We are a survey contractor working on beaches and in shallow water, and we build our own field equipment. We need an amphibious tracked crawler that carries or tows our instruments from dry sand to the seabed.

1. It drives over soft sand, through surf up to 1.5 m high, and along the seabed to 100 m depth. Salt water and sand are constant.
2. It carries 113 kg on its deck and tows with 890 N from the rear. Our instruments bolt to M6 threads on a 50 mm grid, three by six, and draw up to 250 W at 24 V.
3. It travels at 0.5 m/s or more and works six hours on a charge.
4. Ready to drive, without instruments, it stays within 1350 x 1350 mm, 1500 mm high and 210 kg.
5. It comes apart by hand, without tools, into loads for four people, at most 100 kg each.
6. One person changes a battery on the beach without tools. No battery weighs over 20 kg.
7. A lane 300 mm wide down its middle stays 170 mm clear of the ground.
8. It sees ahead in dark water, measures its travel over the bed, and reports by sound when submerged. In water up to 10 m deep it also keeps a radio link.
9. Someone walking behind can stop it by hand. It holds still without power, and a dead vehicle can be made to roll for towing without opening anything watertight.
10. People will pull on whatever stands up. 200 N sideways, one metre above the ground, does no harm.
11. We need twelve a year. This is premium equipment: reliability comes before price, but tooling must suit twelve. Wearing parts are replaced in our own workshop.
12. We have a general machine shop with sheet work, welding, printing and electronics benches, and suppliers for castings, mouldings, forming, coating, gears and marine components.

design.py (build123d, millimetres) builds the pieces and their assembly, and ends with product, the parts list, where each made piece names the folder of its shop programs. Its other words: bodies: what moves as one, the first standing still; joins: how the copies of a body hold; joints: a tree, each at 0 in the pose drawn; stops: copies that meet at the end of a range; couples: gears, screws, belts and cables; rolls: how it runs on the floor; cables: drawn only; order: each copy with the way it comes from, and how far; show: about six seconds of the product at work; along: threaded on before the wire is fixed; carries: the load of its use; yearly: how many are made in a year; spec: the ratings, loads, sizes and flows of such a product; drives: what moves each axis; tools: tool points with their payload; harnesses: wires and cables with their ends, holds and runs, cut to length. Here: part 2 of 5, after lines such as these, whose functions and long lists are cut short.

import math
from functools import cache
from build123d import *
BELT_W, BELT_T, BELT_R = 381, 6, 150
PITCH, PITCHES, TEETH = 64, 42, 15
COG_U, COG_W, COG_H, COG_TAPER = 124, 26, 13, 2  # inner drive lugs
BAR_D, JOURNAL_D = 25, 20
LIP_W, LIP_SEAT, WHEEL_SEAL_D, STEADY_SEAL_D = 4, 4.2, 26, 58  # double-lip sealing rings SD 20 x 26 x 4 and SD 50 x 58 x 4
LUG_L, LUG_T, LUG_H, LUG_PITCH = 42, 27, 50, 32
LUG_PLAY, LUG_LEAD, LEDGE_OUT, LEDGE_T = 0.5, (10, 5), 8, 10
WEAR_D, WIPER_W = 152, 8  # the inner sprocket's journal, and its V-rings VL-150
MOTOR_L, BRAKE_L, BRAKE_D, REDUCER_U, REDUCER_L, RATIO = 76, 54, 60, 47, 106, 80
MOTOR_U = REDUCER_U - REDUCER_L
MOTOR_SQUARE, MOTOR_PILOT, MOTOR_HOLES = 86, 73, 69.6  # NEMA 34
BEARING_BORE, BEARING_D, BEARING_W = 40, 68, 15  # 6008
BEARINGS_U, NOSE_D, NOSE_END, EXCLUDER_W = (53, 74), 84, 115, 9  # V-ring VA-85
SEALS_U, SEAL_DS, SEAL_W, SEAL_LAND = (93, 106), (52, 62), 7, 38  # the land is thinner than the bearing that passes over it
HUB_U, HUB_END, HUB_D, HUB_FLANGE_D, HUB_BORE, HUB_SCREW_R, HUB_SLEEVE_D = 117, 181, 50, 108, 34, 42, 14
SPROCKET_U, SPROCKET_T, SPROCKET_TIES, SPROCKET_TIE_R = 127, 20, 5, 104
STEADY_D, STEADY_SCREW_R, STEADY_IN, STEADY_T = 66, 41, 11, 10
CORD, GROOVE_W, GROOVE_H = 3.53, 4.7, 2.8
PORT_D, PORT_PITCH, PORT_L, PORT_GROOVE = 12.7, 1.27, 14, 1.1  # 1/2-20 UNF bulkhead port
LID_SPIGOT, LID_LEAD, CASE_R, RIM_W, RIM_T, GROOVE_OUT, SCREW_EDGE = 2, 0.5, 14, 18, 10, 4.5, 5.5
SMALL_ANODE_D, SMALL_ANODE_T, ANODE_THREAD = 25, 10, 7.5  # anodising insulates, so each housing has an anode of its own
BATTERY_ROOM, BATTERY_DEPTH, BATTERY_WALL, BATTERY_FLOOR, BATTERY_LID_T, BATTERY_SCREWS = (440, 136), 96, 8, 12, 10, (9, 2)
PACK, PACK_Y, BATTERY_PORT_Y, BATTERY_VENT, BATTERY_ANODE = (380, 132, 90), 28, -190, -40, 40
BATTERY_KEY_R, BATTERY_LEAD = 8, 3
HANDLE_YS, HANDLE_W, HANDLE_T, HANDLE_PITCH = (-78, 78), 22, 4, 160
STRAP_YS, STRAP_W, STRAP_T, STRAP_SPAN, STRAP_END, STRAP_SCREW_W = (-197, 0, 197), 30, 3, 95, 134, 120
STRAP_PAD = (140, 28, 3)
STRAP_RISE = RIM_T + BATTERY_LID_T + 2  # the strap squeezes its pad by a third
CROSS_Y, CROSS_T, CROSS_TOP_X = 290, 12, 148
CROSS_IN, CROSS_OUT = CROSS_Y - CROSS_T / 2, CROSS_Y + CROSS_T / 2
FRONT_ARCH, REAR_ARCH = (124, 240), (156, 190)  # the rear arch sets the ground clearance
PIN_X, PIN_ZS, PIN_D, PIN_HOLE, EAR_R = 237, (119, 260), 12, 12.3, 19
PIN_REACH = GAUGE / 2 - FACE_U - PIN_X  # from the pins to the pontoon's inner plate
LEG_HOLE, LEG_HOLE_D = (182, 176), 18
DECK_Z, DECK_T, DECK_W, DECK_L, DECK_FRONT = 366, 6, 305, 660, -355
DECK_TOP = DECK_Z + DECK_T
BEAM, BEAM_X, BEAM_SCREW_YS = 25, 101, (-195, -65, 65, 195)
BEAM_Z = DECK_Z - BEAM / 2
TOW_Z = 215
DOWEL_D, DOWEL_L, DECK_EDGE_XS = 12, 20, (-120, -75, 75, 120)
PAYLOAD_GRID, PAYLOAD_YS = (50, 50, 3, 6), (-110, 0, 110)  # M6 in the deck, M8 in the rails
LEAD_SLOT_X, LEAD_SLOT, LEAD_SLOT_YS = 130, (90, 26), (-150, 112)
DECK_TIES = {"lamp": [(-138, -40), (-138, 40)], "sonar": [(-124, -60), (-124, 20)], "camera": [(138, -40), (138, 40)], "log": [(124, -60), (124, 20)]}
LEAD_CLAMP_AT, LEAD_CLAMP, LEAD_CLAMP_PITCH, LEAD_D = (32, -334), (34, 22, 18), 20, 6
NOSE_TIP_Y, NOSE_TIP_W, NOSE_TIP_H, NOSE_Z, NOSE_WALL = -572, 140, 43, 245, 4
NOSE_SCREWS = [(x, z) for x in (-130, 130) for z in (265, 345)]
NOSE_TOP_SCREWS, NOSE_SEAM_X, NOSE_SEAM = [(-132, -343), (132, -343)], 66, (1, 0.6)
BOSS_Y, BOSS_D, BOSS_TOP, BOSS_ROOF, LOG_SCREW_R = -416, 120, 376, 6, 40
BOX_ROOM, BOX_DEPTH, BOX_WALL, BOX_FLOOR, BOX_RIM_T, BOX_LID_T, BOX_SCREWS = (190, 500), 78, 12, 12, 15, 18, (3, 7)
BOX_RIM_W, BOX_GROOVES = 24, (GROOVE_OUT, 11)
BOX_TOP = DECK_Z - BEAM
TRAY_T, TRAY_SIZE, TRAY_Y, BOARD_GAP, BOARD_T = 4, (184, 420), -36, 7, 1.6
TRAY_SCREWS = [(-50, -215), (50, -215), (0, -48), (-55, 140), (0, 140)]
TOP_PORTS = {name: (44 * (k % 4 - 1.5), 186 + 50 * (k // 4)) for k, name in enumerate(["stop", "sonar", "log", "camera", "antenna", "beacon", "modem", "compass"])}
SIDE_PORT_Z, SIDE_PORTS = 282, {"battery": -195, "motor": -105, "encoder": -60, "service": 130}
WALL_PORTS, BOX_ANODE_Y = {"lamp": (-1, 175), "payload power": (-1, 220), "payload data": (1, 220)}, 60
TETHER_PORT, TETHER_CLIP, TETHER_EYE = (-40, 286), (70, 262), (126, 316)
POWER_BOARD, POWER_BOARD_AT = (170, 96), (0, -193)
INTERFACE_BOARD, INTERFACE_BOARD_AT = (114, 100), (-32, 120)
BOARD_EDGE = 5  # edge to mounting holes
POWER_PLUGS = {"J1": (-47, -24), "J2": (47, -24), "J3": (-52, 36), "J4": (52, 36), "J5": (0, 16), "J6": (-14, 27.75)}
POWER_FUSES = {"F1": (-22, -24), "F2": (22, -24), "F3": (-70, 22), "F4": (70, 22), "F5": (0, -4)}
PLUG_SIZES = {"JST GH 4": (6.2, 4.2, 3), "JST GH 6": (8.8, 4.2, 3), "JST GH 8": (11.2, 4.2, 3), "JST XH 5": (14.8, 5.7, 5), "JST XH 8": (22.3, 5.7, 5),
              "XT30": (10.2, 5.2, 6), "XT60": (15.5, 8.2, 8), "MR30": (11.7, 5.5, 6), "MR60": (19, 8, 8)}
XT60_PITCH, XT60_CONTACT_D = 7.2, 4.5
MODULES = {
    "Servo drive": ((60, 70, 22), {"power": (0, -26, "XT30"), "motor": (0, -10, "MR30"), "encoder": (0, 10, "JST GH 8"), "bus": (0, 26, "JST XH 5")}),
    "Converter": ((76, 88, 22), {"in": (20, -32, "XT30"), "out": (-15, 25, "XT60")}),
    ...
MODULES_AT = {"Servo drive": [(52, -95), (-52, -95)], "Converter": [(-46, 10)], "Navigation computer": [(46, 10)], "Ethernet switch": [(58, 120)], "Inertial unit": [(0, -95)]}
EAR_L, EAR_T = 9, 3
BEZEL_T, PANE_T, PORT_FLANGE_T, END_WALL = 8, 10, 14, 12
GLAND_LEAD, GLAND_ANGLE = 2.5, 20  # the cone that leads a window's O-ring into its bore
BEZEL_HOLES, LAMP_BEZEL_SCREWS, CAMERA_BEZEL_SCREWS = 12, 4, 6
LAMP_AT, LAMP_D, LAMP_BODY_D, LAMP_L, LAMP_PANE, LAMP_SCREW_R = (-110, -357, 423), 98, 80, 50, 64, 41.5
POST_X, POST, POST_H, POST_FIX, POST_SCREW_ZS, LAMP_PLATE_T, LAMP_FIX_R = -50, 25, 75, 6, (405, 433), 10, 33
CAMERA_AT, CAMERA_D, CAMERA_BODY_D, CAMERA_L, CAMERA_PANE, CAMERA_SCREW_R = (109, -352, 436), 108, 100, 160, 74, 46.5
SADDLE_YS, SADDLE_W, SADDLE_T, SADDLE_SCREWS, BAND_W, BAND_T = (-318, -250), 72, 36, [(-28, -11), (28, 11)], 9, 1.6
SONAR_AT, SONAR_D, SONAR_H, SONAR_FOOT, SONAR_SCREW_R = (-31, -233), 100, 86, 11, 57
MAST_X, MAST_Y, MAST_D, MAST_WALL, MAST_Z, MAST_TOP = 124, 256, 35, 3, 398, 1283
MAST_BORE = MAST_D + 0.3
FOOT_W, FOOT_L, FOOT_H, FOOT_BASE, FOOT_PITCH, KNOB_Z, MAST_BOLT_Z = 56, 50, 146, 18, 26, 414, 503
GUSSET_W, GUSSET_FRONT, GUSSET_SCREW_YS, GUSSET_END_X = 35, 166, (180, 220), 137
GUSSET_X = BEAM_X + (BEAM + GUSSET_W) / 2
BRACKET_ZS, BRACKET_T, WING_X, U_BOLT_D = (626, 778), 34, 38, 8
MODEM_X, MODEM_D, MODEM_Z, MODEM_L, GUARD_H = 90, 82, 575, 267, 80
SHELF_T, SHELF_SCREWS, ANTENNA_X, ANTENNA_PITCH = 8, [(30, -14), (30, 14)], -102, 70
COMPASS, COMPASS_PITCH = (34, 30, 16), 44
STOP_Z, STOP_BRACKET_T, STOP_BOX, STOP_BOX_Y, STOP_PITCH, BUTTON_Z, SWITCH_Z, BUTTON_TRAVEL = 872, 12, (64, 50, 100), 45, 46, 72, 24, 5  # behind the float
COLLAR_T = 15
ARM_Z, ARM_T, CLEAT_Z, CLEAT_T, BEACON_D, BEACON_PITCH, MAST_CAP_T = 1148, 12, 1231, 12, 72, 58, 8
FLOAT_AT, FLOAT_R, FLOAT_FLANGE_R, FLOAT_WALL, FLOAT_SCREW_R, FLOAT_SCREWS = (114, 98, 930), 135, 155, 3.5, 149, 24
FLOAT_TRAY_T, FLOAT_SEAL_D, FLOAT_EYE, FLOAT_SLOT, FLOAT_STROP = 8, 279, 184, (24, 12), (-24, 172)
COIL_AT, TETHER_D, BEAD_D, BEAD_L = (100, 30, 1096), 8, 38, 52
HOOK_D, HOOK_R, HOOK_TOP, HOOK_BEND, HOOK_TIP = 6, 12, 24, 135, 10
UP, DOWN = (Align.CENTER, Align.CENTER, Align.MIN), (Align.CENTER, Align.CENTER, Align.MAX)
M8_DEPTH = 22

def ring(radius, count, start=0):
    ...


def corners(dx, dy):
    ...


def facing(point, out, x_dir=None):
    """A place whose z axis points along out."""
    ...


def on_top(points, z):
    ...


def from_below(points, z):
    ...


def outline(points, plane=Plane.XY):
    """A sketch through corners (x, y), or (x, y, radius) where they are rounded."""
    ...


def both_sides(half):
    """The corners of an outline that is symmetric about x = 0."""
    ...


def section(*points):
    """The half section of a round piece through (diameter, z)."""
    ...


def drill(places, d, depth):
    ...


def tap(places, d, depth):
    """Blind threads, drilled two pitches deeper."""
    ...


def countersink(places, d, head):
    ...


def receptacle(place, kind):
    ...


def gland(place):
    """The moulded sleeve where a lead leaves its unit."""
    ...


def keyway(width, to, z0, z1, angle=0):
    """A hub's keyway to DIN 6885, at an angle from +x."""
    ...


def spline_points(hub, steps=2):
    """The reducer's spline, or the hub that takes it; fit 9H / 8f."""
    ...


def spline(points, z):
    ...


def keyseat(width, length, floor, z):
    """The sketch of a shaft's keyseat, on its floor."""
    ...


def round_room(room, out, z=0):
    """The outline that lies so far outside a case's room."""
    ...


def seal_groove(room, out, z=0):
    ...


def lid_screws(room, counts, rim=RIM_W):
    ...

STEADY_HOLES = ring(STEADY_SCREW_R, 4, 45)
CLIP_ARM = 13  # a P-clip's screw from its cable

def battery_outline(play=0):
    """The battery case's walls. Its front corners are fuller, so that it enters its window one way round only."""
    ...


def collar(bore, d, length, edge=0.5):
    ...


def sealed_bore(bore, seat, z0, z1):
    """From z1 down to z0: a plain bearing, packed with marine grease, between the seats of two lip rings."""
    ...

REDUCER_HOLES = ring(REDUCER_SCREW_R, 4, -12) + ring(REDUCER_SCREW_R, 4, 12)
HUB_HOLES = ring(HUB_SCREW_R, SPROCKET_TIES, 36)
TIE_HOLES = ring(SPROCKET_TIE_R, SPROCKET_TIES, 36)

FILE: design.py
def sprocket_disc():
    """Fifteen pockets take the belt's drive lugs."""
    pocket = outline([(3, -15.5), (3, 15.5), (-COG_H - 2, 7, 4.5), (-COG_H - 2, -7, 4.5)])
    with BuildSketch() as disc:
        Circle(BELT_R)
        with PolarLocations(BELT_R, TEETH):
            add(pocket, mode=Mode.SUBTRACT)
        fillet([v for v in disc.vertices() if math.hypot(v.X, v.Y) > BELT_R - 0.1 and abs(v.Y) > 1], 6)
        with Locations(*TIE_HOLES):
            Circle(JOURNAL_D / 2, mode=Mode.SUBTRACT)
    return disc.sketch


@cache
def make_outer_sprocket():
    with BuildPart() as sprocket:
        extrude(sprocket_disc(), SPROCKET_T)
        Hole(HUB_D / 2 + 0.15)
        drill(on_top(HUB_HOLES, SPROCKET_T), HUB_SLEEVE_D, SPROCKET_T)
        drill(on_top(ring(90, SPROCKET_TIES), SPROCKET_T), 56, SPROCKET_T)
    return sprocket.part


@cache
def make_inner_sprocket():
    with BuildPart() as sprocket:
        extrude(sprocket_disc(), SPROCKET_T)
        Hole(WEAR_D / 2 + 0.35)  # a greased plain bearing between two V-rings, with play for the cold
    return sprocket.part


@cache
def make_steady_bearing():
    with BuildPart() as steady:
        revolve(section((STEADY_D - 1, -STEADY_IN), (STEADY_D, 0.5 - STEADY_IN), (STEADY_D, 0), (96, 0), (96, STEADY_T - 1), (94, STEADY_T),
                        *sealed_bore(HUB_D + 0.3, STEADY_SEAL_D, -STEADY_IN, STEADY_T)), Axis.Z)
        drill(on_top(STEADY_HOLES, STEADY_T), 6, STEADY_T)
    return steady.part


def motor_flange(z):
    with BuildSketch(Plane.XY.offset(z)) as flange:
        Rectangle(MOTOR_SQUARE, MOTOR_SQUARE)
        Circle(56, mode=Mode.INTERSECT)
    return flange.sketch


MOTOR_SOCKET_R, ENCODER_BOSS = 36.5, 14
MOTOR_SOCKETS = {name: (facing((s * MOTOR_SOCKET_R, 0, -MOTOR_L - boss), (0, 0, -1), (0, 1, 0)), kind) for name, s, boss, kind in (("motor", 1, 0, "MR30"), ("encoder", -1, ENCODER_BOSS, "JST GH 6"))}


@cache
def make_motor_stator():
    with BuildPart() as motor:
        extrude(motor_flange(-8), 8)
        revolve(section((0, -MOTOR_L), (84, -MOTOR_L), (84, -8), (MOTOR_PILOT - 0.05, -8), (MOTOR_PILOT - 0.05, 2), (0, 2)), Axis.Z)
        revolve(section((0, -MOTOR_L - BRAKE_L), (BRAKE_D, -MOTOR_L - BRAKE_L, 3), (BRAKE_D, -MOTOR_L), (0, -MOTOR_L)), Axis.Z)  # brake and encoder
        with Locations((2 - MOTOR_SOCKET_R, 0, -MOTOR_L)):
            Box(13, 14, ENCODER_BOSS, align=DOWN)
        revolve(section((0, -88), (14.06, -88), (14.06, -66.2), (53, -66.2), (53, -13.8), (14.06, -13.8), (14.06, 2), (0, 2)), Axis.Z, mode=Mode.SUBTRACT)
        drill(on_top(corners(MOTOR_HOLES, MOTOR_HOLES), 0), 5.5, 8)
        for place, kind in MOTOR_SOCKETS.values():
            receptacle(place, kind)
    return motor.part


@cache
def make_motor_rotor():
    with BuildPart() as rotor:
        revolve(section((0, -86), (14, -86), (14, -66), (52, -66), (52, -14), (14, -14), (14, 30), (0, 30)), Axis.Z)
        extrude(keyseat(5, 20, 4, 18), 5)  # its key
    return rotor.part


@cache
def make_reducer_case():
    """The reducer's parts have z = 0 on the motor's flange."""
    pilot = BEARINGS_U[0] - MOTOR_U - 0.3
    with BuildPart() as case:
        extrude(motor_flange(0), 12)
        revolve(section((0, 0), (82, 0), (82, REDUCER_L - 10), (114, REDUCER_L - 10), (114, REDUCER_L), (BEARING_D - 0.05, REDUCER_L), (BEARING_D - 0.05, pilot), (0, pilot)), Axis.Z)
        revolve(section((0, 0), (MOTOR_PILOT, 0), (MOTOR_PILOT, 3), (30.06, 3), (30.06, 34.8), (41, 34.8), (41, 45.2), (20, 45.2), (20, 54.8), (61, 54.8),
                        (61, 90.2), (35.06, 90.2), (35.06, 109), (58, 109), (58, pilot), (0, pilot)), Axis.Z, mode=Mode.SUBTRACT)
        drill(on_top(REDUCER_HOLES, REDUCER_L), 6.6, 10)
        drill(from_below(corners(MOTOR_HOLES, MOTOR_HOLES), 0), 5, 12)
    return case.part


@cache
def make_reducer_input():
    with BuildPart() as sun:
        revolve(section((14, 5), (30, 5), (30, 35), (40, 35), (40, 45), (16, 45), (16, 54.5), (0, 54.5), (0, 32), (14, 32)), Axis.Z)
        keyway(5, 9.3, 5, 32)
    return sun.part


@cache
def make_reducer_output():
    with BuildPart() as carrier:
        revolve(section((0, 55), (60, 55), (60, 90), (35, 90), (35, 110), (0, 110)), Axis.Z)
        extrude(spline(spline_points(False), REDUCER_L), 38)
    return carrier.part


@cache
def make_bearing_inner_ring():
    with BuildPart() as inner:
        revolve(section((BEARING_BORE, 0), (49, 0), (49, 4), (56, 4), (56, BEARING_W - 4), (49, BEARING_W - 4), (49, BEARING_W), (BEARING_BORE, BEARING_W)), Axis.Z)
        chamfer(inner.edges().filter_by(GeomType.CIRCLE).group_by(SortBy.RADIUS)[0], 0.8)
    return inner.part


@cache
def make_bearing_outer_ring():
    with BuildPart() as outer:
        revolve(section((49.1, 0), (BEARING_D, 0), (BEARING_D, BEARING_W), (49.1, BEARING_W), (49.1, BEARING_W - 3.95), (56.05, BEARING_W - 3.95), (56.05, 3.95), (49.1, 3.95)), Axis.Z)
        chamfer(outer.edges().filter_by(GeomType.CIRCLE).group_by(SortBy.RADIUS)[-1], 0.8)
    return outer.part


@cache
def shaft_seal(d):
    """Its open side faces the sea."""
    lip = SEAL_LAND
    with BuildPart() as seal:
        revolve(section((lip + 3, 0), (d - 1.5, 0), (d + 0.05, 0.7), (d + 0.05, SEAL_W), (d - 4, SEAL_W), (d - 4, 2), (lip + 5, 2), (lip + 5, 6.5), (lip + 2, 6.5), (lip, 5.5), (lip, 4), (lip + 2, 2)), Axis.Z)
    return seal.part


@cache
def o_ring(bore, cord=CORD):
    with BuildPart() as part:
        Torus((bore + cord) / 2, cord / 2)
    return part.part


# ======== Sealed cases (z = 0 is the floor's outer face)

def case_body(room, depth, walls, floor, rim_w, rim_t):
    top = floor + depth
    with BuildPart() as case:
        extrude(walls, top)
        extrude(round_room(room, rim_w, top), -rim_t)
        extrude(round_room(room, 0, top), -depth, mode=Mode.SUBTRACT)
    return case.part


def case_lid(room, rim_w, thickness):
    """Its spigot props the case's walls against the water's pressure; z = 0 lies on the rim."""
    with BuildPart() as lid:
        extrude(round_room(room, rim_w), thickness)
        extrude(round_room(room, -0.1), -LID_SPIGOT)
        chamfer(lid.edges().group_by(Axis.Z)[0], LID_LEAD)
    return lid.part


@cache
def case_seal(room, out):
    path = round_room(room, out, CORD / 2 - GROOVE_H).wire()
    with BuildPart() as seal:
        with BuildSketch(Plane(path @ 0, z_dir=path % 0)):
            Circle(CORD / 2)
        sweep(path=path)
    return seal.part


@cache
def make_battery_case():
    with BuildPart() as case:
        add(case_body(BATTERY_ROOM, BATTERY_DEPTH, battery_outline(), BATTERY_FLOOR, RIM_W, RIM_T))
        extrude(seal_groove(BATTERY_ROOM, GROOVE_OUT, BATTERY_FLOOR + BATTERY_DEPTH), -GROOVE_H, mode=Mode.SUBTRACT)
        chamfer(case.edges().group_by(Axis.Z)[0], BATTERY_LEAD)
        drill(on_top(lid_screws(BATTERY_ROOM, BATTERY_SCREWS), BATTERY_FLOOR + BATTERY_DEPTH), 4, RIM_T)  # M4
        drill(from_below([(BATTERY_PORT_Y, 0), (BATTERY_PORT_Y, BATTERY_VENT)], 0), PORT_D, BATTERY_FLOOR)
        tap(from_below([(BATTERY_PORT_Y, BATTERY_ANODE)], 0), 4, ANODE_THREAD)
    return case.part


HANDLE_SCREWS = [(y, s * HANDLE_PITCH / 2) for y in HANDLE_YS for s in (-1, 1)]


@cache
def make_battery_lid():
    screws = on_top(lid_screws(BATTERY_ROOM, BATTERY_SCREWS), BATTERY_LID_T)
    with BuildPart() as lid:
        add(case_lid(BATTERY_ROOM, RIM_W, BATTERY_LID_T))
        drill(screws, 4.5, BATTERY_LID_T)
        drill(screws, 8, 5)
        drill(on_top(HANDLE_SCREWS, BATTERY_LID_T), 5, BATTERY_LID_T)  # M5, outside the seal
    return lid.part


@cache
def make_battery_handle():
    """A strap that lies flat within the belt's width, and draws out of its ends to a hand's height when it is pulled."""
    end, bow = HANDLE_PITCH / 2 + 6, 5
    with BuildPart() as handle:
        extrude(outline(both_sides([(45, bow, 40), (end - 14, 0), (end, 0), (end, HANDLE_T), (end - 14, HANDLE_T), (45, bow + HANDLE_T, 40)]), Plane.YZ), HANDLE_W / 2, both=True)
        drill(on_top([(0, -HANDLE_PITCH / 2), (0, HANDLE_PITCH / 2)], HANDLE_T), 5.5, HANDLE_T)
    return handle.part


@cache
def pack_block(height):
    with BuildPart() as block:
        with BuildSketch():
            RectangleRounded(*PACK[:2], CASE_R)
        extrude(amount=height)
    return block.part


PACK_SOCKET = facing((-PACK[0] / 2, 38, 58), (-1, 0, 0), (0, 0, 1))


@cache
def make_battery_pack():
    with BuildPart() as pack:
        add(pack_block(PACK[2]))
        receptacle(PACK_SOCKET, "MR60")
        with Locations(*[PACK_SOCKET * Pos(x, 0, -1) for x in (-6, 0, 6)]):
            Cylinder(1.75, 8, align=DOWN)
    return pack.part


def make_battery_pad():
    return pack_block(6)  # the lid squeezes it by a third


@cache
def make_strap_pad():
    with BuildPart() as pad:
        Box(*STRAP_PAD, align=UP)
    return pad.part


@cache
def make_battery_strap():
    t, rise = STRAP_T, STRAP_RISE
    with BuildPart() as strap:
        extrude(outline(both_sides([(STRAP_SPAN - t, rise, 4), (STRAP_SPAN - t, 0, 4 + t), (STRAP_END, 0), (STRAP_END, t), (STRAP_SPAN, t, 4), (STRAP_SPAN, rise + t, 4 + t)]), Plane.XZ), STRAP_W / 2, both=True)
        drill(on_top([(-STRAP_SCREW_W, 0), (STRAP_SCREW_W, 0)], t), 8, t)
    return strap.part


def box_place(x, y, z, out):
    """A place in the electronics case's own frame, which is upside down."""
    return facing((-x, y, BOX_TOP - z), (-out[0], out[1], -out[2]))


BOX_X, BOX_Y = BOX_ROOM[0] / 2 + BOX_WALL, BOX_ROOM[1] / 2 + BOX_WALL
BEAM_SCREWS = [(s * BEAM_X, y) for s in (1, -1) for y in BEAM_SCREW_YS]
BOX_LID_HOLES = lid_screws(BOX_ROOM, BOX_SCREWS, BOX_RIM_W)
BOX_SEALS = [out - (GROOVE_W - CORD) / 2 for out in BOX_GROOVES]


@cache
def make_electronics_case():
    with BuildPart() as case:
        add(case_body(BOX_ROOM, BOX_DEPTH, round_room(BOX_ROOM, BOX_WALL), BOX_FLOOR, BOX_RIM_W, BOX_RIM_T))
        drill(on_top(BOX_LID_HOLES, BOX_FLOOR + BOX_DEPTH), 5, BOX_RIM_T)  # M5
        drill([box_place(x, y, BOX_TOP, (0, 0, 1)) for x, y in TOP_PORTS.values()], PORT_D, BOX_FLOOR)
        drill([box_place(s * BOX_X, y, SIDE_PORT_Z, (s, 0, 0)) for s in (1, -1) for y in SIDE_PORTS.values()], PORT_D, BOX_WALL)
        drill([box_place(s * BOX_X, y, SIDE_PORT_Z, (s, 0, 0)) for s, y in WALL_PORTS.values()], PORT_D, BOX_WALL)
        tap([box_place(s * BOX_X, BOX_ANODE_Y, SIDE_PORT_Z, (s, 0, 0)) for s in (1, -1)], 4, ANODE_THREAD)
        drill([box_place(TETHER_PORT[0], BOX_Y, TETHER_PORT[1], (0, 1, 0))], PORT_D, BOX_WALL)
        tap(from_below(BEAM_SCREWS, 0), 6, 11)
        tap([box_place(x, y, BOX_TOP - BOX_FLOOR, (0, 0, -1)) for x, y in TRAY_SCREWS], 4, 7)
    return case.part


@cache
def make_electronics_lid():
    """Its two grooves face upward, and each ring is stretched round its groove's inner wall, so both stay in as the lid is offered up.
    It is thick enough not to prise its screws at the rated depth."""
    with BuildPart() as lid:
        add(case_lid(BOX_ROOM, BOX_RIM_W, BOX_LID_T))
        for out in BOX_GROOVES:
            extrude(seal_groove(BOX_ROOM, out), GROOVE_H, mode=Mode.SUBTRACT)
        drill(on_top(BOX_LID_HOLES, BOX_LID_T), 5.5, BOX_LID_T)
    return lid.part


def module_holes(name):
    width, length, _ = MODULES[name][0]
    return [(s * (width / 2 - 8), s * (length + EAR_L) / 2) for s in (-1, 1)]


def board_holes(size):
    return corners(size[0] - 2 * BOARD_EDGE, size[1] - 2 * BOARD_EDGE)


MODULE_SCREWS = [(x - dx, y + dy) for name, spots in MODULES_AT.items() for x, y in spots for dx, dy in module_holes(name)]
POWER_BOARD_HOLES = [*board_holes(POWER_BOARD), (0, POWER_BOARD[1] / 2 - BOARD_EDGE), (0, BOARD_EDGE - POWER_BOARD[1] / 2)]
INTERFACE_BOARD_HOLES = board_holes(INTERFACE_BOARD)
BOARD_SCREWS = [(x - dx, y + dy) for (x, y), holes in ((POWER_BOARD_AT, POWER_BOARD_HOLES), (INTERFACE_BOARD_AT, INTERFACE_BOARD_HOLES)) for dx, dy in holes]


@cache
def make_equipment_plate():
    with BuildPart() as plate:
        with BuildSketch():
            with Locations((0, TRAY_Y)):
                RectangleRounded(*TRAY_SIZE, CASE_R)
        extrude(amount=TRAY_T)
        drill(on_top(TRAY_SCREWS, TRAY_T), 4.8, TRAY_T)
        drill(on_top(MODULE_SCREWS + BOARD_SCREWS, TRAY_T), 3, TRAY_T)  # M3
    return plate.part


@cache
def module(name):
    (width, length, height), sockets = MODULES[name]
    with BuildPart() as unit:
        Box(width, length + 2 * EAR_L, EAR_T, align=UP)
        Box(width, length, height, align=UP)
        chamfer(unit.edges().group_by(Axis.Z)[-1], 1.5)
        drill(on_top(module_holes(name), EAR_T), 3.4, EAR_T)
        for x, y, kind in sockets.values():
            receptacle(Pos(-x, y, height), kind)
            if kind == "XT60":  # its two contacts
                with Locations(*on_top([(s * XT60_PITCH / 2 - x, y) for s in (-1, 1)], height - 1)):
                    Cylinder(XT60_CONTACT_D / 2, PLUG_SIZES[kind][2], align=DOWN)
    return unit.part


def bare_board(size, holes, pegs=()):
    with BuildPart() as board:
        Box(*size, BOARD_T, align=UP)
        drill(on_top(holes, BOARD_T), 3.2, BOARD_T)
        for d, spots in pegs:
            drill(on_top(spots, BOARD_T), d, BOARD_T)
    return board.part


@cache
def make_power_board():
    plug_pegs = [(x + dx, y + math.copysign(3, x)) for x, y in (POWER_PLUGS["J1"], POWER_PLUGS["J2"]) for dx in (-8, 8)]  # Mega-Fit
    return bare_board(POWER_BOARD, POWER_BOARD_HOLES, [(2.4, POWER_FUSES.values()), (3, plug_pegs)])


@cache
def make_interface_board():
    return bare_board(INTERFACE_BOARD, INTERFACE_BOARD_HOLES)


@cache
def make_leak_probe():
    with BuildPart() as probe:
        Box(20, 8, 5, align=UP)
    return probe.part


# ======== Chassis (cross members: x across, y up)

def cross_member(arch):
    low, high = PIN_ZS
    edge = PIN_X + PIN_REACH - 0.1  # the ears stop on the pontoon's plate with the holes in line
    with BuildSketch() as member:
        add(outline(both_sides([(*arch, 20), (205, low - EAR_R, 6), (edge, low - EAR_R, 14), (edge, low + 6, 14), (196, 205, 12), (196, high - EAR_R, 12), (edge, high - EAR_R, 14),
                                (edge, high + EAR_R - 2, 14), (CROSS_TOP_X, 296, 10), (CROSS_TOP_X, DECK_Z, 2)])))
        with Locations(*[(s * PIN_X, z) for s in (1, -1) for z in PIN_ZS]):
            Circle(PIN_HOLE / 2, mode=Mode.SUBTRACT)
        with Locations((BEAM_X, BEAM_Z), (-BEAM_X, BEAM_Z)):
            Circle(DOWEL_D / 2, mode=Mode.SUBTRACT)  # H7
    return member.sketch


DECK_EDGE_HOLES = [facing((x, DECK_Z, CROSS_T / 2), (0, 1, 0)) for x in DECK_EDGE_XS]


@cache
def make_front_cross_member():
    with BuildPart() as member:
        extrude(cross_member(FRONT_ARCH), CROSS_T)
        drill(on_top(NOSE_SCREWS, CROSS_T), 7, CROSS_T)
        drill(on_top(both_sides([LEG_HOLE]), CROSS_T), LEG_HOLE_D, CROSS_T)
        tap(DECK_EDGE_HOLES, 6, 12)
        with BuildSketch():
            with Locations((0, 300)):
                SlotOverall(170, 50)
        extrude(amount=CROSS_T, mode=Mode.SUBTRACT)
    return member.part


TETHER_CLIP_PLACE = facing((TETHER_CLIP[0], CROSS_OUT, TETHER_CLIP[1]), (0, 1, 0), (0, 0, 1))


@cache
def make_rear_cross_member():
    clip_screw = (TETHER_CLIP_PLACE * Pos(CLIP_ARM, 0)).position
    with BuildPart() as member:
        extrude(cross_member(REAR_ARCH), CROSS_T)
        drill(on_top([TETHER_PORT], CROSS_T), 56, CROSS_T)
        drill([Pos(GUSSET_END_X, BEAM_Z, CROSS_T)], 9, CROSS_T)
        drill(on_top([(0, TOW_Z), TETHER_EYE], CROSS_T), 10, CROSS_T)  # M10
        tap(DECK_EDGE_HOLES, 6, 12)
        drill([Pos(clip_screw.X, clip_screw.Z, CROSS_T)], 5, CROSS_T)  # M5
    return member.part


@cache
def make_chassis_rail():
    """A hollow dowel round each end's screw takes the shear when the pontoons twist the chassis."""
    ends = [facing((0, s * CROSS_IN, 0), (0, s, 0)) for s in (1, -1)]
    with BuildPart() as rail:
        Box(BEAM, 2 * CROSS_IN, BEAM)
        drill(on_top([(0, y) for y in BEAM_SCREW_YS], BEAM / 2), 7, BEAM)
        tap(on_top([(0, y) for y in PAYLOAD_YS], BEAM / 2), 8, 16)
        tap(ends, 8, 36)
        drill(ends, DOWEL_D, DOWEL_L / 2 + 0.5)  # H7
        with Locations(*[end * Pos(0, 0, -DOWEL_L / 2 - 0.5) for end in ends]):
            Cone(0, DOWEL_D / 2, 0.3 * DOWEL_D, align=DOWN, mode=Mode.SUBTRACT)
        drill([facing((BEAM / 2, y, 0), (1, 0, 0)) for y in GUSSET_SCREW_YS], 8, BEAM)  # M8
    return rail.part


SONAR_HOLES = ring(SONAR_SCREW_R, 4, 45)
SADDLE_HOLES = [(CAMERA_AT[0] + dx, y + dy) for y in SADDLE_YS for dx, dy in SADDLE_SCREWS]
POST_Y = LAMP_AT[1] + LAMP_L - POST / 2
POST_HOLES = [(POST_X + s * POST_FIX, POST_Y + s * POST_FIX) for s in (-1, 1)]
FOOT_HOLES = [(MAST_X, MAST_Y + s * FOOT_PITCH / 2) for s in (-1, 1)]
DECK_EDGE_SCREWS = [(x, s * CROSS_Y) for s in (-1, 1) for x in DECK_EDGE_XS]
LEAD_CLAMP_HOLES = [(LEAD_CLAMP_AT[0] + s * LEAD_CLAMP_PITCH / 2, LEAD_CLAMP_AT[1]) for s in (-1, 1)]


@cache
def make_mast_gusset():
    """It fills the corner of rail and rear cross member under the mast's foot, so that the deck takes none of the mast's bending."""
    with BuildPart() as gusset:
        with Locations((0, GUSSET_FRONT, 0)):
            Box(GUSSET_W, CROSS_IN - GUSSET_FRONT, BEAM, align=(Align.CENTER, Align.MIN, Align.CENTER))
        drill(on_top([(x - GUSSET_X, y) for x, y in FOOT_HOLES], BEAM / 2), 8.5, BEAM)
        drill([facing((GUSSET_W / 2, y, 0), (1, 0, 0)) for y in GUSSET_SCREW_YS], 8.5, GUSSET_W)
        tap([facing((GUSSET_END_X - GUSSET_X, CROSS_IN, 0), (0, 1, 0))], 8, M8_DEPTH)
    return gusset.part


@cache
def make_deck():
    with BuildPart() as deck:
        with BuildSketch():
            with Locations((0, DECK_FRONT + DECK_L / 2)):
                RectangleRounded(DECK_W, DECK_L, 8)
            with Locations((0, 211)):  # the plugs of the electronics case stand in this opening
                RectangleRounded(2 * BEAM_X - BEAM, 122, 16, mode=Mode.SUBTRACT)
            with Locations(*[(s * LEAD_SLOT_X, y) for s in (-1, 1) for y in LEAD_SLOT_YS]):
                SlotOverall(*LEAD_SLOT, rotation=90, mode=Mode.SUBTRACT)
            with Locations(*[(x + s * 6, y) for ties in DECK_TIES.values() for x, y in ties for s in (-1, 1)]):
                SlotOverall(10, 5, rotation=90, mode=Mode.SUBTRACT)
        extrude(amount=DECK_T)
        drill([Pos(0, 0, DECK_T) * at for at in GridLocations(*PAYLOAD_GRID)], 6, DECK_T)  # M6
        drill(on_top(BEAM_SCREWS + DECK_EDGE_SCREWS + SADDLE_HOLES + POST_HOLES, DECK_T), 6.6, DECK_T)
        countersink(on_top(BEAM_SCREWS, DECK_T), 6.6, 13.44)  # ISO 10642
        drill(on_top(NOSE_TOP_SCREWS, DECK_T), 7.5, DECK_T)
        drill(on_top(FOOT_HOLES + [(s * BEAM_X, y) for s in (-1, 1) for y in PAYLOAD_YS], DECK_T), 9, DECK_T)
        drill(on_top([(SONAR_AT[0] + x, SONAR_AT[1] + y) for x, y in SONAR_HOLES] + LEAD_CLAMP_HOLES, DECK_T), 5, DECK_T)  # M5
    return deck.part


@cache
def make_lead_clamp():
    _, length, height = LEAD_CLAMP
    with BuildPart() as clamp:
        Box(*LEAD_CLAMP, align=UP)
        fillet(clamp.edges().filter_by(Axis.Z), 2)
        drill([facing((0, length / 2, height / 2), (0, 1, 0))], LEAD_D, length)
        drill(on_top(ring(LEAD_CLAMP_PITCH / 2, 2), height), 5.5, height)
    return clamp.part


def nose_wedge(inset):
    """The faceted prow, or the room so far inside it."""
    tip, back = NOSE_TIP_Y + inset, -CROSS_OUT - inset
    with BuildPart() as wedge:
        extrude(outline(both_sides([(NOSE_TIP_W / 2 - 0.7 * inset, tip), (CROSS_TOP_X - inset, DECK_FRONT + 5), (CROSS_TOP_X - inset, back)])), DECK_Z)
        extrude(outline([(tip, NOSE_Z + inset), (back, NOSE_Z + inset), (back, DECK_Z - inset), (DECK_FRONT, DECK_Z - inset), (tip, NOSE_Z + NOSE_TIP_H - 0.7 * inset)], Plane.YZ),
                DECK_W, both=True, mode=Mode.INTERSECT)
    return wedge.part

@cache
def make_nose():
    """A flooded shell, open under the deck and toward the cross member; the Doppler log looks down through its boss."""
    screws = [facing((x, -CROSS_OUT, z), (0, 1, 0), (1, 0, 0)) for x, z in NOSE_SCREWS] + on_top(NOSE_TOP_SCREWS, DECK_Z)
    with BuildPart() as nose:
        add(nose_wedge(0))
        add(nose_wedge(NOSE_WALL), mode=Mode.SUBTRACT)
        with Locations((0, -CROSS_OUT, DECK_Z)):
            Box(2 * (CROSS_TOP_X - NOSE_WALL), 100, 16, mode=Mode.SUBTRACT)
            Box(236, 20, 2 * (DECK_Z - NOSE_Z - 14), mode=Mode.SUBTRACT)
        with Locations(*screws):
            Box(30, 20, 16, align=DOWN)
        drill(screws, 7, 14)
        slope = Vector(0, DECK_FRONT - NOSE_TIP_Y, DECK_Z - NOSE_Z - NOSE_TIP_H)
        with Locations(*[facing((s * NOSE_SEAM_X, NOSE_TIP_Y, NOSE_Z + NOSE_TIP_H), slope, (1, 0, 0)) for s in (-1, 1)]):  # a seam on each side of the middle panel
            with Locations((0, 0, -1)):
                Box(NOSE_SEAM[0], 2 * NOSE_SEAM[1], slope.length + 1, align=UP, mode=Mode.SUBTRACT)
        with Locations((0, BOSS_Y, NOSE_Z)):
            Cylinder(BOSS_D / 2, BOSS_TOP - NOSE_Z, align=UP)
            Cylinder(BOSS_D / 2 - NOSE_WALL, BOSS_TOP - BOSS_ROOF - NOSE_Z, align=UP, mode=Mode.SUBTRACT)
        drill([Pos(0, BOSS_Y, BOSS_TOP)], 24, BOSS_ROOF)
        drill(on_top([(x, BOSS_Y + y) for x, y in ring(LOG_SCREW_R, 3, 90)], BOSS_TOP), 5.8, BOSS_ROOF)
        drill(from_below([(0, -540), (-100, -340), (100, -340)], NOSE_Z), 16, NOSE_WALL)  # drains
    return nose.part


PIN_GRIP, PIN_L, PIN_RING = CROSS_T + 2 * LUG_PLAY + LUG_T, 50, 25.5
R_CLIP_D, R_CLIP_L, R_CLIP_HOLE = 2.5, 45, 3  # DIN 11024
R_CLIP_AT = PIN_GRIP + R_CLIP_HOLE / 2


@cache
def make_module_pin():
    """Pushed in by its ring; an R-clip behind the lug keeps it there."""
    with BuildPart() as pin:
        revolve(section((0, -PIN_L), (PIN_D - 4, -PIN_L), (PIN_D - 0.05, 3 - PIN_L), (PIN_D - 0.05, 0), (20, 0), (20, 3), (10, 3), (10, 14), (6, 14), (6, 17), (0, 17)), Axis.Z)
        drill([facing((PIN_D / 2, 0, -R_CLIP_AT), (1, 0, 0))], R_CLIP_HOLE, PIN_D)
        with Locations(Pos(0, 0, PIN_RING) * Rot(0, 90, 0)):
            Torus(14, 2.5)
    return pin.part


@cache
def make_r_clip():
    """The straight leg lies along x in the pin's cross hole; the bowed leg springs over the pin and presses on it."""
    bow, loop, bend, y = (PIN_D + R_CLIP_D) / 2 - 0.3, 2.4 * R_CLIP_D, 2 * R_CLIP_D, 3.2 * R_CLIP_D
    x = math.sqrt((bow + bend) ** 2 - y ** 2)
    back = -x - math.sqrt((bend + loop) ** 2 - (y - loop) ** 2)
    tip, f, g = R_CLIP_L + back - loop - R_CLIP_D / 2, loop / (loop + bend), bow / (bow + bend)
    with BuildPart() as clip:
        with BuildLine() as wire:
            leg = Line((tip, 0), (back, 0))
            for end in ((back - f * (x + back), loop + f * (y - loop)), (-g * x, g * y), (g * x, g * y), (x + 0.77 * bend, y - 0.64 * bend)):
                leg = TangentArc(leg @ 1, end, tangent=leg % 1)
        with BuildSketch(Plane((tip, 0, 0), z_dir=(-1, 0, 0))):
            Circle(R_CLIP_D / 2)
        sweep(path=wire.line)
    return clip.part


@cache
def eye_bolt():
    with BuildPart() as eye:
        revolve(section((0, -17), (10, -17), (10, 0), (25, 0), (22, 8), (0, 8)), Axis.Z)
        with Locations(Pos(0, 0, 23) * Rot(90, 0, 0)):
            Torus(17.5, 5)
    return eye.part


# ======== Lamp and camera (z looks forward from the housing's front face)

def port_housing(d, body_d, length, pane, screw_r, screws):
    """A pot with a lead-in cone, and steps for the O-ring, the pane and the module behind it."""
    bore, floor = pane + 2 * GROOVE_H, -GLAND_LEAD - GROOVE_W
    mouth = bore + 2 * GLAND_LEAD * math.tan(math.radians(GLAND_ANGLE))
    with BuildPart() as pot:
        revolve(section((0, -length), (body_d - 4, -length), (body_d, 2 - length), (body_d, -PORT_FLANGE_T), (d, -PORT_FLANGE_T), (d, -0.5), (d - 1, 0), (mouth, 0), (bore, -GLAND_LEAD), (bore, floor),
                        (pane + 0.4, floor), (pane + 0.4, -PANE_T - 0.2), (pane - 7, -PANE_T - 0.2), (pane - 7, -PANE_T - 6.4), (pane - 12, -PANE_T - 6.4), (pane - 12, END_WALL - length),
                        (0, END_WALL - length)), Axis.Z)
        tap(on_top(ring(screw_r, screws, 90), 0), 4, 9)
        drill(from_below([(0, 0)], -length), PORT_D, END_WALL)
    return pot.part


def bezel(d, pane, screw_r, screws):
    """The collar on its back pushes the O-ring down the housing's cone, and keeps it in the plain bore."""
    outer, inner = pane + 2 * GROOVE_H - 0.3, pane + 0.8
    with BuildPart() as part:
        revolve(section((pane - 10, 0), (inner, 0), (inner, -GLAND_LEAD), (outer, -GLAND_LEAD), (outer, 0), (d, 0), (d, BEZEL_T - 1.5), (d - 3, BEZEL_T), (pane - 6, BEZEL_T), (pane - 10, BEZEL_T - 2)), Axis.Z)
        drill(on_top(ring(screw_r, screws, 90), BEZEL_T), 4.5, BEZEL_T)
        drill(on_top(ring(screw_r, screws, 90), BEZEL_T), 8, 4)
        drill(on_top([spot for k, spot in enumerate(ring(screw_r, BEZEL_HOLES, 90)) if k % (BEZEL_HOLES // screws)], BEZEL_T), 6.6, BEZEL_T)
    return part.part


@cache
def disc(d, thickness):
    with BuildPart() as part:
        Cylinder(d / 2, thickness, align=UP)
        chamfer(part.edges().filter_by(GeomType.CIRCLE), 0.6)
    return part.part


LAMP_FIX = ring(LAMP_FIX_R, 2, 90)


@cache
def make_lamp_housing():
    with BuildPart() as housing:
        add(port_housing(LAMP_D, LAMP_BODY_D, LAMP_L, LAMP_PANE, LAMP_SCREW_R, LAMP_BEZEL_SCREWS))
        tap(from_below(LAMP_FIX, -LAMP_L), 5, 12)
    return housing.part


@cache
def make_lamp_bezel():
    return bezel(LAMP_D, LAMP_PANE, LAMP_SCREW_R, LAMP_BEZEL_SCREWS)


def make_lamp_window():
    return disc(LAMP_PANE, PANE_T)


@cache
def make_led_module():
    with BuildPart() as unit:
        revolve(section((0, 0), (LAMP_PANE - 8.3, 0), (LAMP_PANE - 7.3, 0.5), (LAMP_PANE - 7.3, 6), (LAMP_PANE - 11, 6), (LAMP_PANE - 13, 3), (0, 3)), Axis.Z)
        revolve(section((0, 3), (7, 3), (7, 4), (4, 5), (0, 5)), Axis.Z)  # the head of the screw that holds the emitters' board
        extrude(hexagon(2.5, 5), -1.5, mode=Mode.SUBTRACT)
    return unit.part


@cache
def make_lamp_plate():
    reach = POST_X - LAMP_AT[0]
    with BuildPart() as plate:
        with BuildSketch():
            Circle(LAMP_BODY_D / 2 + 2)
            with Locations(((reach + POST / 2) / 2, -4)):
                RectangleRounded(reach + POST / 2, 52, 4)
            Circle(15, mode=Mode.SUBTRACT)
        extrude(amount=LAMP_PLATE_T)
        drill(on_top(LAMP_FIX, LAMP_PLATE_T), 5.5, LAMP_PLATE_T)
        drill(on_top([(reach, z - LAMP_AT[2]) for z in POST_SCREW_ZS], LAMP_PLATE_T), 6, LAMP_PLATE_T)  # M6
    return plate.part


@cache
def make_lamp_post():
    with BuildPart() as post:
        Box(POST, POST, POST_H, align=UP)
        drill([facing((0, -POST / 2, z - DECK_TOP), (0, -1, 0)) for z in POST_SCREW_ZS], 6.6, POST)
        tap(from_below([(-POST_FIX, -POST_FIX), (POST_FIX, POST_FIX)], 0), 6, 12)
    return post.part


CAMERA_ANODE = (0, 33)


@cache
def make_camera_housing():
    with BuildPart() as housing:
        add(port_housing(CAMERA_D, CAMERA_BODY_D, CAMERA_L, CAMERA_PANE, CAMERA_SCREW_R, CAMERA_BEZEL_SCREWS))
        tap(from_below([CAMERA_ANODE], -CAMERA_L), 4, ANODE_THREAD)
    return housing.part


@cache
def make_camera_bezel():
    return bezel(CAMERA_D, CAMERA_PANE, CAMERA_SCREW_R, CAMERA_BEZEL_SCREWS)


def make_camera_window():
    return disc(CAMERA_PANE, PANE_T)


CAMERA_SOCKET = facing((15, 0, -60), (0, 0, -1), (0, 1, 0))


@cache
def make_camera_module():
    with BuildPart() as unit:
        revolve(section((0, -60), (54, -60), (54, 0), (CAMERA_PANE - 8.3, 0), (CAMERA_PANE - 7.3, 0.5), (CAMERA_PANE - 7.3, 6), (50, 6), (44, 1), (34, 1), (34, 4), (28, 4), (24, 1), (16, 1), (10, 3), (0, 4)), Axis.Z)
        receptacle(CAMERA_SOCKET, "JST GH 6")
    return unit.part


CAMERA_RISE = CAMERA_AT[2] - DECK_TOP


@cache
def make_camera_saddle():
    with BuildPart() as saddle:
        Box(SADDLE_W, SADDLE_T, 27, align=UP)
        with Locations(Pos(0, 0, CAMERA_RISE) * Rot(90, 0, 0)):
            Cylinder(CAMERA_BODY_D / 2, SADDLE_T, mode=Mode.SUBTRACT)
        Box(SADDLE_W, BAND_W + 1, BAND_T + 1, align=UP, mode=Mode.SUBTRACT)  # the band passes underneath
        tap(from_below(SADDLE_SCREWS, 0), 6, 12)
    return saddle.part


@cache
def make_camera_band():
    r, foot = CAMERA_BODY_D / 2, Vector(SADDLE_W / 2, BAND_T + 1 - CAMERA_RISE)
    touch = (foot.normalized() * r).rotate(Axis.Z, math.degrees(math.acos(r / foot.length)))
    with BuildPart() as band:
        with BuildSketch():
            with BuildLine():
                Polyline(touch, foot, (-foot.X, foot.Y), (-touch.X, touch.Y))
                ThreePointArc(touch, (0, r), (-touch.X, touch.Y))
            inside = make_face()
            offset(amount=BAND_T)
            add(inside, mode=Mode.SUBTRACT)
        extrude(amount=BAND_W / 2, both=True)
    return band.part


SONAR_GLAND = Rot(0, 0, 60) * facing((0, SONAR_D / 2 - 4, 32), (0, 1, 0))


@cache
def make_sonar():
    with BuildPart() as sonar:
        revolve(section((0, 0), (126, 0), (126, SONAR_FOOT), (SONAR_D + 4, SONAR_FOOT), (SONAR_D + 4, 20), (SONAR_D, 22), (SONAR_D, SONAR_H - 5), (SONAR_D - 14, SONAR_H), (0, SONAR_H)), Axis.Z)
        drill(on_top(SONAR_HOLES, SONAR_FOOT), 5.5, SONAR_FOOT)
        gland(SONAR_GLAND)
    return sonar.part


@cache
def make_doppler_log():
    length = BOSS_TOP - BOSS_ROOF - NOSE_Z + 6
    with BuildPart() as log:
        revolve(section((0, -length), (80, -length), (108, 7 - length), (108, 0), (0, 0)), Axis.Z)
        drill(on_top(ring(LOG_SCREW_R, 3, 90), 0), 5, 12)
        drill([Pos()], PORT_D, 16)
    return log.part


# ======== Mast (origins on the mast's axis)

@cache
def make_mast_foot():
    """The web across the fork's back stops the mast upright, and cradles it when it is folded to the rear."""
    gap = MAST_D / 2 + 0.1
    with BuildPart() as foot:
        extrude(outline(both_sides([(FOOT_W / 2, 0), (FOOT_W / 2, FOOT_H, 3)]), Plane.XZ), FOOT_L / 2, both=True)
        extrude(outline(both_sides([(gap, FOOT_BASE, 8.5), (gap, FOOT_H)]), Plane.XZ.offset(-gap)), FOOT_L, mode=Mode.SUBTRACT)
        with BuildSketch(Plane.XZ):
            with Locations((0, MAST_BOLT_Z - DECK_TOP + gap)):
                SlotCenterToCenter(2 * gap, 2 * gap, rotation=90)
        extrude(amount=FOOT_L, both=True, mode=Mode.SUBTRACT)
        drill(from_below([(0, -FOOT_PITCH / 2), (0, FOOT_PITCH / 2)], 0), 8, FOOT_BASE)  # M8
        drill([facing((FOOT_W / 2, 0, MAST_BOLT_Z - DECK_TOP), (1, 0, 0))], 8.5, FOOT_W)
        drill([facing((FOOT_W / 2, 0, KNOB_Z - DECK_TOP), (1, 0, 0))], 8, FOOT_W / 2)  # M8
    return foot.part


@cache
def make_mast_tube():
    with BuildPart() as tube:
        Cylinder(MAST_D / 2, MAST_TOP - MAST_Z, align=UP)
        Hole(MAST_D / 2 - MAST_WALL)
        drill([facing((MAST_D / 2, 0, MAST_BOLT_Z - MAST_Z), (1, 0, 0))], 8.5, MAST_D)
        drill([facing((MAST_D / 2, 0, KNOB_Z - MAST_Z), (1, 0, 0))], 8.5, MAST_D / 2)  # the knob's stud locks the mast upright
    return tube.part


@cache
def make_mast_knob():
    with BuildPart() as knob:
        revolve(section((0, -20), (8, -20), (8, 0), (18, 0), (18, 12), (40, 14), (40, 23), (34, 26), (0, 26)), Axis.Z)
        drill(on_top(ring(23, 7), 26), 13, 14)
    return knob.part


U_BOLT_R, U_BOLT_END = (MODEM_D + U_BOLT_D) / 2, WING_X - 14 - MODEM_X
HUB_R = 28  # half width of what is clamped on the mast


@cache
def make_modem_bracket():
    wing = U_BOLT_R + 10
    with BuildPart() as bracket:
        half = [(-HUB_R, -HUB_R, 6), (WING_X, -HUB_R, 7), (WING_X, -wing, 3), (WING_X + 26, -wing, 3)]
        extrude(outline([*half, *((x, -y, r) for x, y, r in reversed(half))]), BRACKET_T)
        drill([Pos(MODEM_X, 0, BRACKET_T)], MODEM_D, BRACKET_T)
        Hole(MAST_BORE / 2)
        drill([facing((WING_X, s * U_BOLT_R, BRACKET_T / 2), (-1, 0, 0)) for s in (-1, 1)], 9, 26)
        drill([facing((-HUB_R, 0, BRACKET_T / 2), (-1, 0, 0))], 6, HUB_R)  # M6 set screw
        tap(on_top(SHELF_SCREWS, BRACKET_T), 5, 10)
    return bracket.part


@cache
def make_u_bolt():
    with BuildPart() as bolt:
        with BuildLine():
            Line((U_BOLT_END, -U_BOLT_R), (0, -U_BOLT_R))
            CenterArc((0, 0), U_BOLT_R, -90, 180)
            Line((0, U_BOLT_R), (U_BOLT_END, U_BOLT_R))
        with BuildSketch(Plane((U_BOLT_END, -U_BOLT_R), z_dir=(1, 0, 0))):
            Circle(U_BOLT_D / 2)
        sweep()
    return bolt.part


MODEM_GLAND = facing((-20, -16, 8), (-2, -1, -2))
ANTENNA_GLAND, BEACON_GLAND = facing((35, 38, 10), (0, 1, 0)), facing((0, BEACON_D / 2 - 10, 9), (0, 1, 0))


@cache
def make_acoustic_modem():
    with BuildPart() as modem:
        revolve(section((0, 0), (MODEM_D - 8, 0), (MODEM_D, 4), (MODEM_D, 16), (MODEM_D - 4, 17), (MODEM_D, 18), (MODEM_D, MODEM_L - 24), (MODEM_D - 4, MODEM_L - 23), (MODEM_D, MODEM_L - 22),
                        (MODEM_D, MODEM_L - 4), (MODEM_D - 8, MODEM_L), (44, MODEM_L), (34, MODEM_L + 12), (34, MODEM_L + 55, 12), (0, MODEM_L + 55)), Axis.Z)
        with Locations(*[(0, 0, z - MODEM_Z) for z in BRACKET_ZS]):  # a flange under each clamp
            Cylinder(MODEM_D / 2 + 11, 8, align=DOWN)
        gland(MODEM_GLAND)
    return modem.part


@cache
def make_transducer_guard():
    with BuildPart() as guard:
        with Locations(*ring(30, 4, 20)):
            Cylinder(2, GUARD_H, align=UP)
        revolve(section((52, GUARD_H), (68, GUARD_H), (68, GUARD_H + 3), (52, GUARD_H + 3)), Axis.Z)
    return guard.part


PINCH = facing((7, -22.5, COLLAR_T / 2), (1, 0, 0))


@cache
def make_mast_collar():
    with BuildPart() as part:
        add(collar(MAST_D, 2 * HUB_R, COLLAR_T))
        with Locations((0, -HUB_R, 0)):
            Box(1.5, HUB_R, COLLAR_T, align=UP, mode=Mode.SUBTRACT)
        drill([PINCH * Pos(0, 0, 20)], 10.5, 20)
        drill([PINCH], 6.4, 7)
        drill([PINCH], 6, 30)
    return part.part


ANTENNA_HOLES = [(-ANTENNA_PITCH / 2, 0), (ANTENNA_PITCH / 2, 0)]
COMPASS_HOLES = [(-COMPASS_PITCH / 2, 0), (COMPASS_PITCH / 2, 0)]
COMPASS_GLAND = facing((0, COMPASS[1] / 2 - 4, COMPASS[2] / 2), (0, 1, 0))


@cache
def make_antenna_shelf():
    with BuildPart() as shelf:
        half = [(ANTENNA_X - 66, -46, 10), (ANTENNA_X + 50, -46, 10), (-HUB_R, -HUB_R, 10), (WING_X, -HUB_R, 4)]
        extrude(outline([*half, *((x, -y, r) for x, y, r in reversed(half))]), SHELF_T)
        Hole(MAST_BORE / 2 + 0.2)
        drill(on_top(SHELF_SCREWS + [(ANTENNA_X + x, y) for x, y in ANTENNA_HOLES], SHELF_T), 5.5, SHELF_T)
        drill(on_top([(ANTENNA_X + x, y) for x, y in COMPASS_HOLES], SHELF_T), 4, SHELF_T)  # M4
    return shelf.part


@cache
def make_satellite_antenna():
    with BuildPart() as antenna:
        with BuildSketch():
            RectangleRounded(120, 88, 22)
        extrude(amount=38)
        fillet(antenna.edges().group_by(Axis.Z)[-1], 8)
        with BuildSketch(Plane.XY.offset(14)):
            RectangleRounded(124, 92, 24)
        extrude(amount=6)
        revolve(section((0, 38), (72, 38), (66, 62, 10), (44, 66), (44, 76, 3), (0, 76)), Axis.Z)
        drill(from_below(ANTENNA_HOLES, 0), 5, 10)
        gland(ANTENNA_GLAND)
    return antenna.part


@cache
def make_compass():
    """It hangs under the antenna's shelf, half a metre from the drives and their wires."""
    with BuildPart() as compass:
        Box(COMPASS_PITCH + 10, COMPASS[1], EAR_T, align=UP)
        Box(*COMPASS, align=UP)
        chamfer(compass.edges().group_by(Axis.Z)[-1], 1)
        drill(on_top(COMPASS_HOLES, EAR_T), 4.5, EAR_T)
        gland(COMPASS_GLAND)
    return compass.part


STOP_HOLES = [(-STOP_PITCH / 2, 0), (STOP_PITCH / 2, 0)]
STOP_GLAND = facing((0, 0, 0), (0, 0, -1))
BUTTON_SEAT, SWITCH_SEAT = (facing((0, STOP_BOX[1] / 2, z), (0, 1, 0), (0, 0, 1)) for z in (BUTTON_Z, SWITCH_Z))


@cache
def make_stop_bracket():
    with BuildPart() as bracket:
        extrude(outline(both_sides([(HUB_R, -HUB_R, 14), (HUB_R, 10, 10), (STOP_BOX[0] / 2, 20, 10), (STOP_BOX[0] / 2, STOP_BOX_Y + STOP_BOX[1] / 2, 6)])), STOP_BRACKET_T)
        Hole(MAST_BORE / 2)
        drill([Pos(0, STOP_BOX_Y, STOP_BRACKET_T)], 24, STOP_BRACKET_T)
        drill(on_top([(x, STOP_BOX_Y + y) for x, y in STOP_HOLES], STOP_BRACKET_T), 5.5, STOP_BRACKET_T)
        drill([facing((-HUB_R, 0, STOP_BRACKET_T / 2), (-1, 0, 0))], 6, HUB_R)  # M6 set screw
    return bracket.part


@cache
def make_stop_box():
    """Stop button and main switch face the rear, at the hand's height of one who walks behind."""
    with BuildPart() as box:
        with BuildSketch():
            RectangleRounded(*STOP_BOX[:2], 6)
        extrude(amount=STOP_BOX[2])
        fillet(box.edges().group_by(Axis.Z)[-1], 3)
        drill([BUTTON_SEAT, SWITCH_SEAT], 22.1, 4)
        drill([BUTTON_SEAT * Pos(0, 0, -4)], 26.1, 10 + BUTTON_TRAVEL)
        drill([SWITCH_SEAT * Pos(0, 0, -4)], 26.1, 10.1)
        drill(from_below(STOP_HOLES, 0), 5, 10)
        gland(STOP_GLAND)
    return box.part


STEM = [(0, -14), (26, -14), (26, -4), (22, -4)]


@cache
def make_stop_button():
    with BuildPart() as button:
        revolve(section(*STEM, (22, 12), (40, 12), (40, 22, 5), (0, 25)), Axis.Z)
    return button.part


@cache
def make_main_switch():
    with BuildPart() as knob:
        revolve(section(*STEM, (22, 0.1), (30, 0.1), (30, 5), (0, 5)), Axis.Z)
        with BuildSketch(Plane.XY.offset(5)):
            SlotOverall(29, 8)
        extrude(amount=15)
    return knob.part


HOOK_AT = (FLOAT_AT[0], FLOAT_AT[1] + HOOK_R)
HOOK_DROP = ARM_Z - FLOAT_AT[2] - FLOAT_EYE + HOOK_D / 2 + 1


@cache
def make_hanger_arm():
    """The float hangs under the beam, the coil on the finger across its tip."""
    x, y, half = HOOK_AT[0] - MAST_X, COIL_AT[1] - MAST_Y, ARM_T / 2
    with BuildPart() as arm:
        extrude(outline([(HUB_R, HUB_R, 12), (-HUB_R, HUB_R, 12), (-HUB_R, -HUB_R, 20), (x - 12, -60, 40), (x - 12, y + 60, 20), (x + 8, y + 25, 10), (x + 8, y + half, 3), (x - 38, y + half, 4),
                         (x - 38, y - half, 4), (x + 22, y - half, 10), (x + 22, -60, 40), (HUB_R, -HUB_R, 20)]), ARM_T)
        Hole(MAST_BORE / 2)
        drill([Pos(x, HOOK_AT[1] - MAST_Y, ARM_T)], 6.6, ARM_T)
        drill([facing((0, HUB_R, ARM_T / 2), (0, 1, 0))], 6, HUB_R)  # M6 set screw
    return arm.part


@cache
def make_float_hook():
    """It hangs from the arm's underside at z = 0. Its tip is lower than the float's slot is high, so that the float lifts straight off."""
    with BuildPart() as rod:
        with BuildLine(Plane.XZ):
            Line((0, HOOK_TOP), (0, HOOK_R - HOOK_DROP))
            bow = CenterArc((-HOOK_R, HOOK_R - HOOK_DROP), HOOK_R, 0, -HOOK_BEND)
            Line(bow @ 1, bow @ 1 + (bow % 1) * HOOK_TIP)
        with BuildSketch(Plane.XY.offset(HOOK_TOP)):
            Circle(HOOK_D / 2)
        sweep()
    return rod.part


@cache
def make_mast_cleat():
    with BuildPart() as cleat:
        with BuildSketch():
            RectangleRounded(92, 2 * HUB_R, 16)
        extrude(amount=CLEAT_T)
        Hole(MAST_BORE / 2)
        drill(on_top(ring(32, 2), CLEAT_T), 8.5, CLEAT_T)  # lashing eyes
        drill([facing((0, HUB_R, CLEAT_T / 2), (0, 1, 0))], 6, HUB_R)  # M6 set screw
    return cleat.part


BEACON_HOLES = [(-BEACON_PITCH / 2, 0), (BEACON_PITCH / 2, 0)]
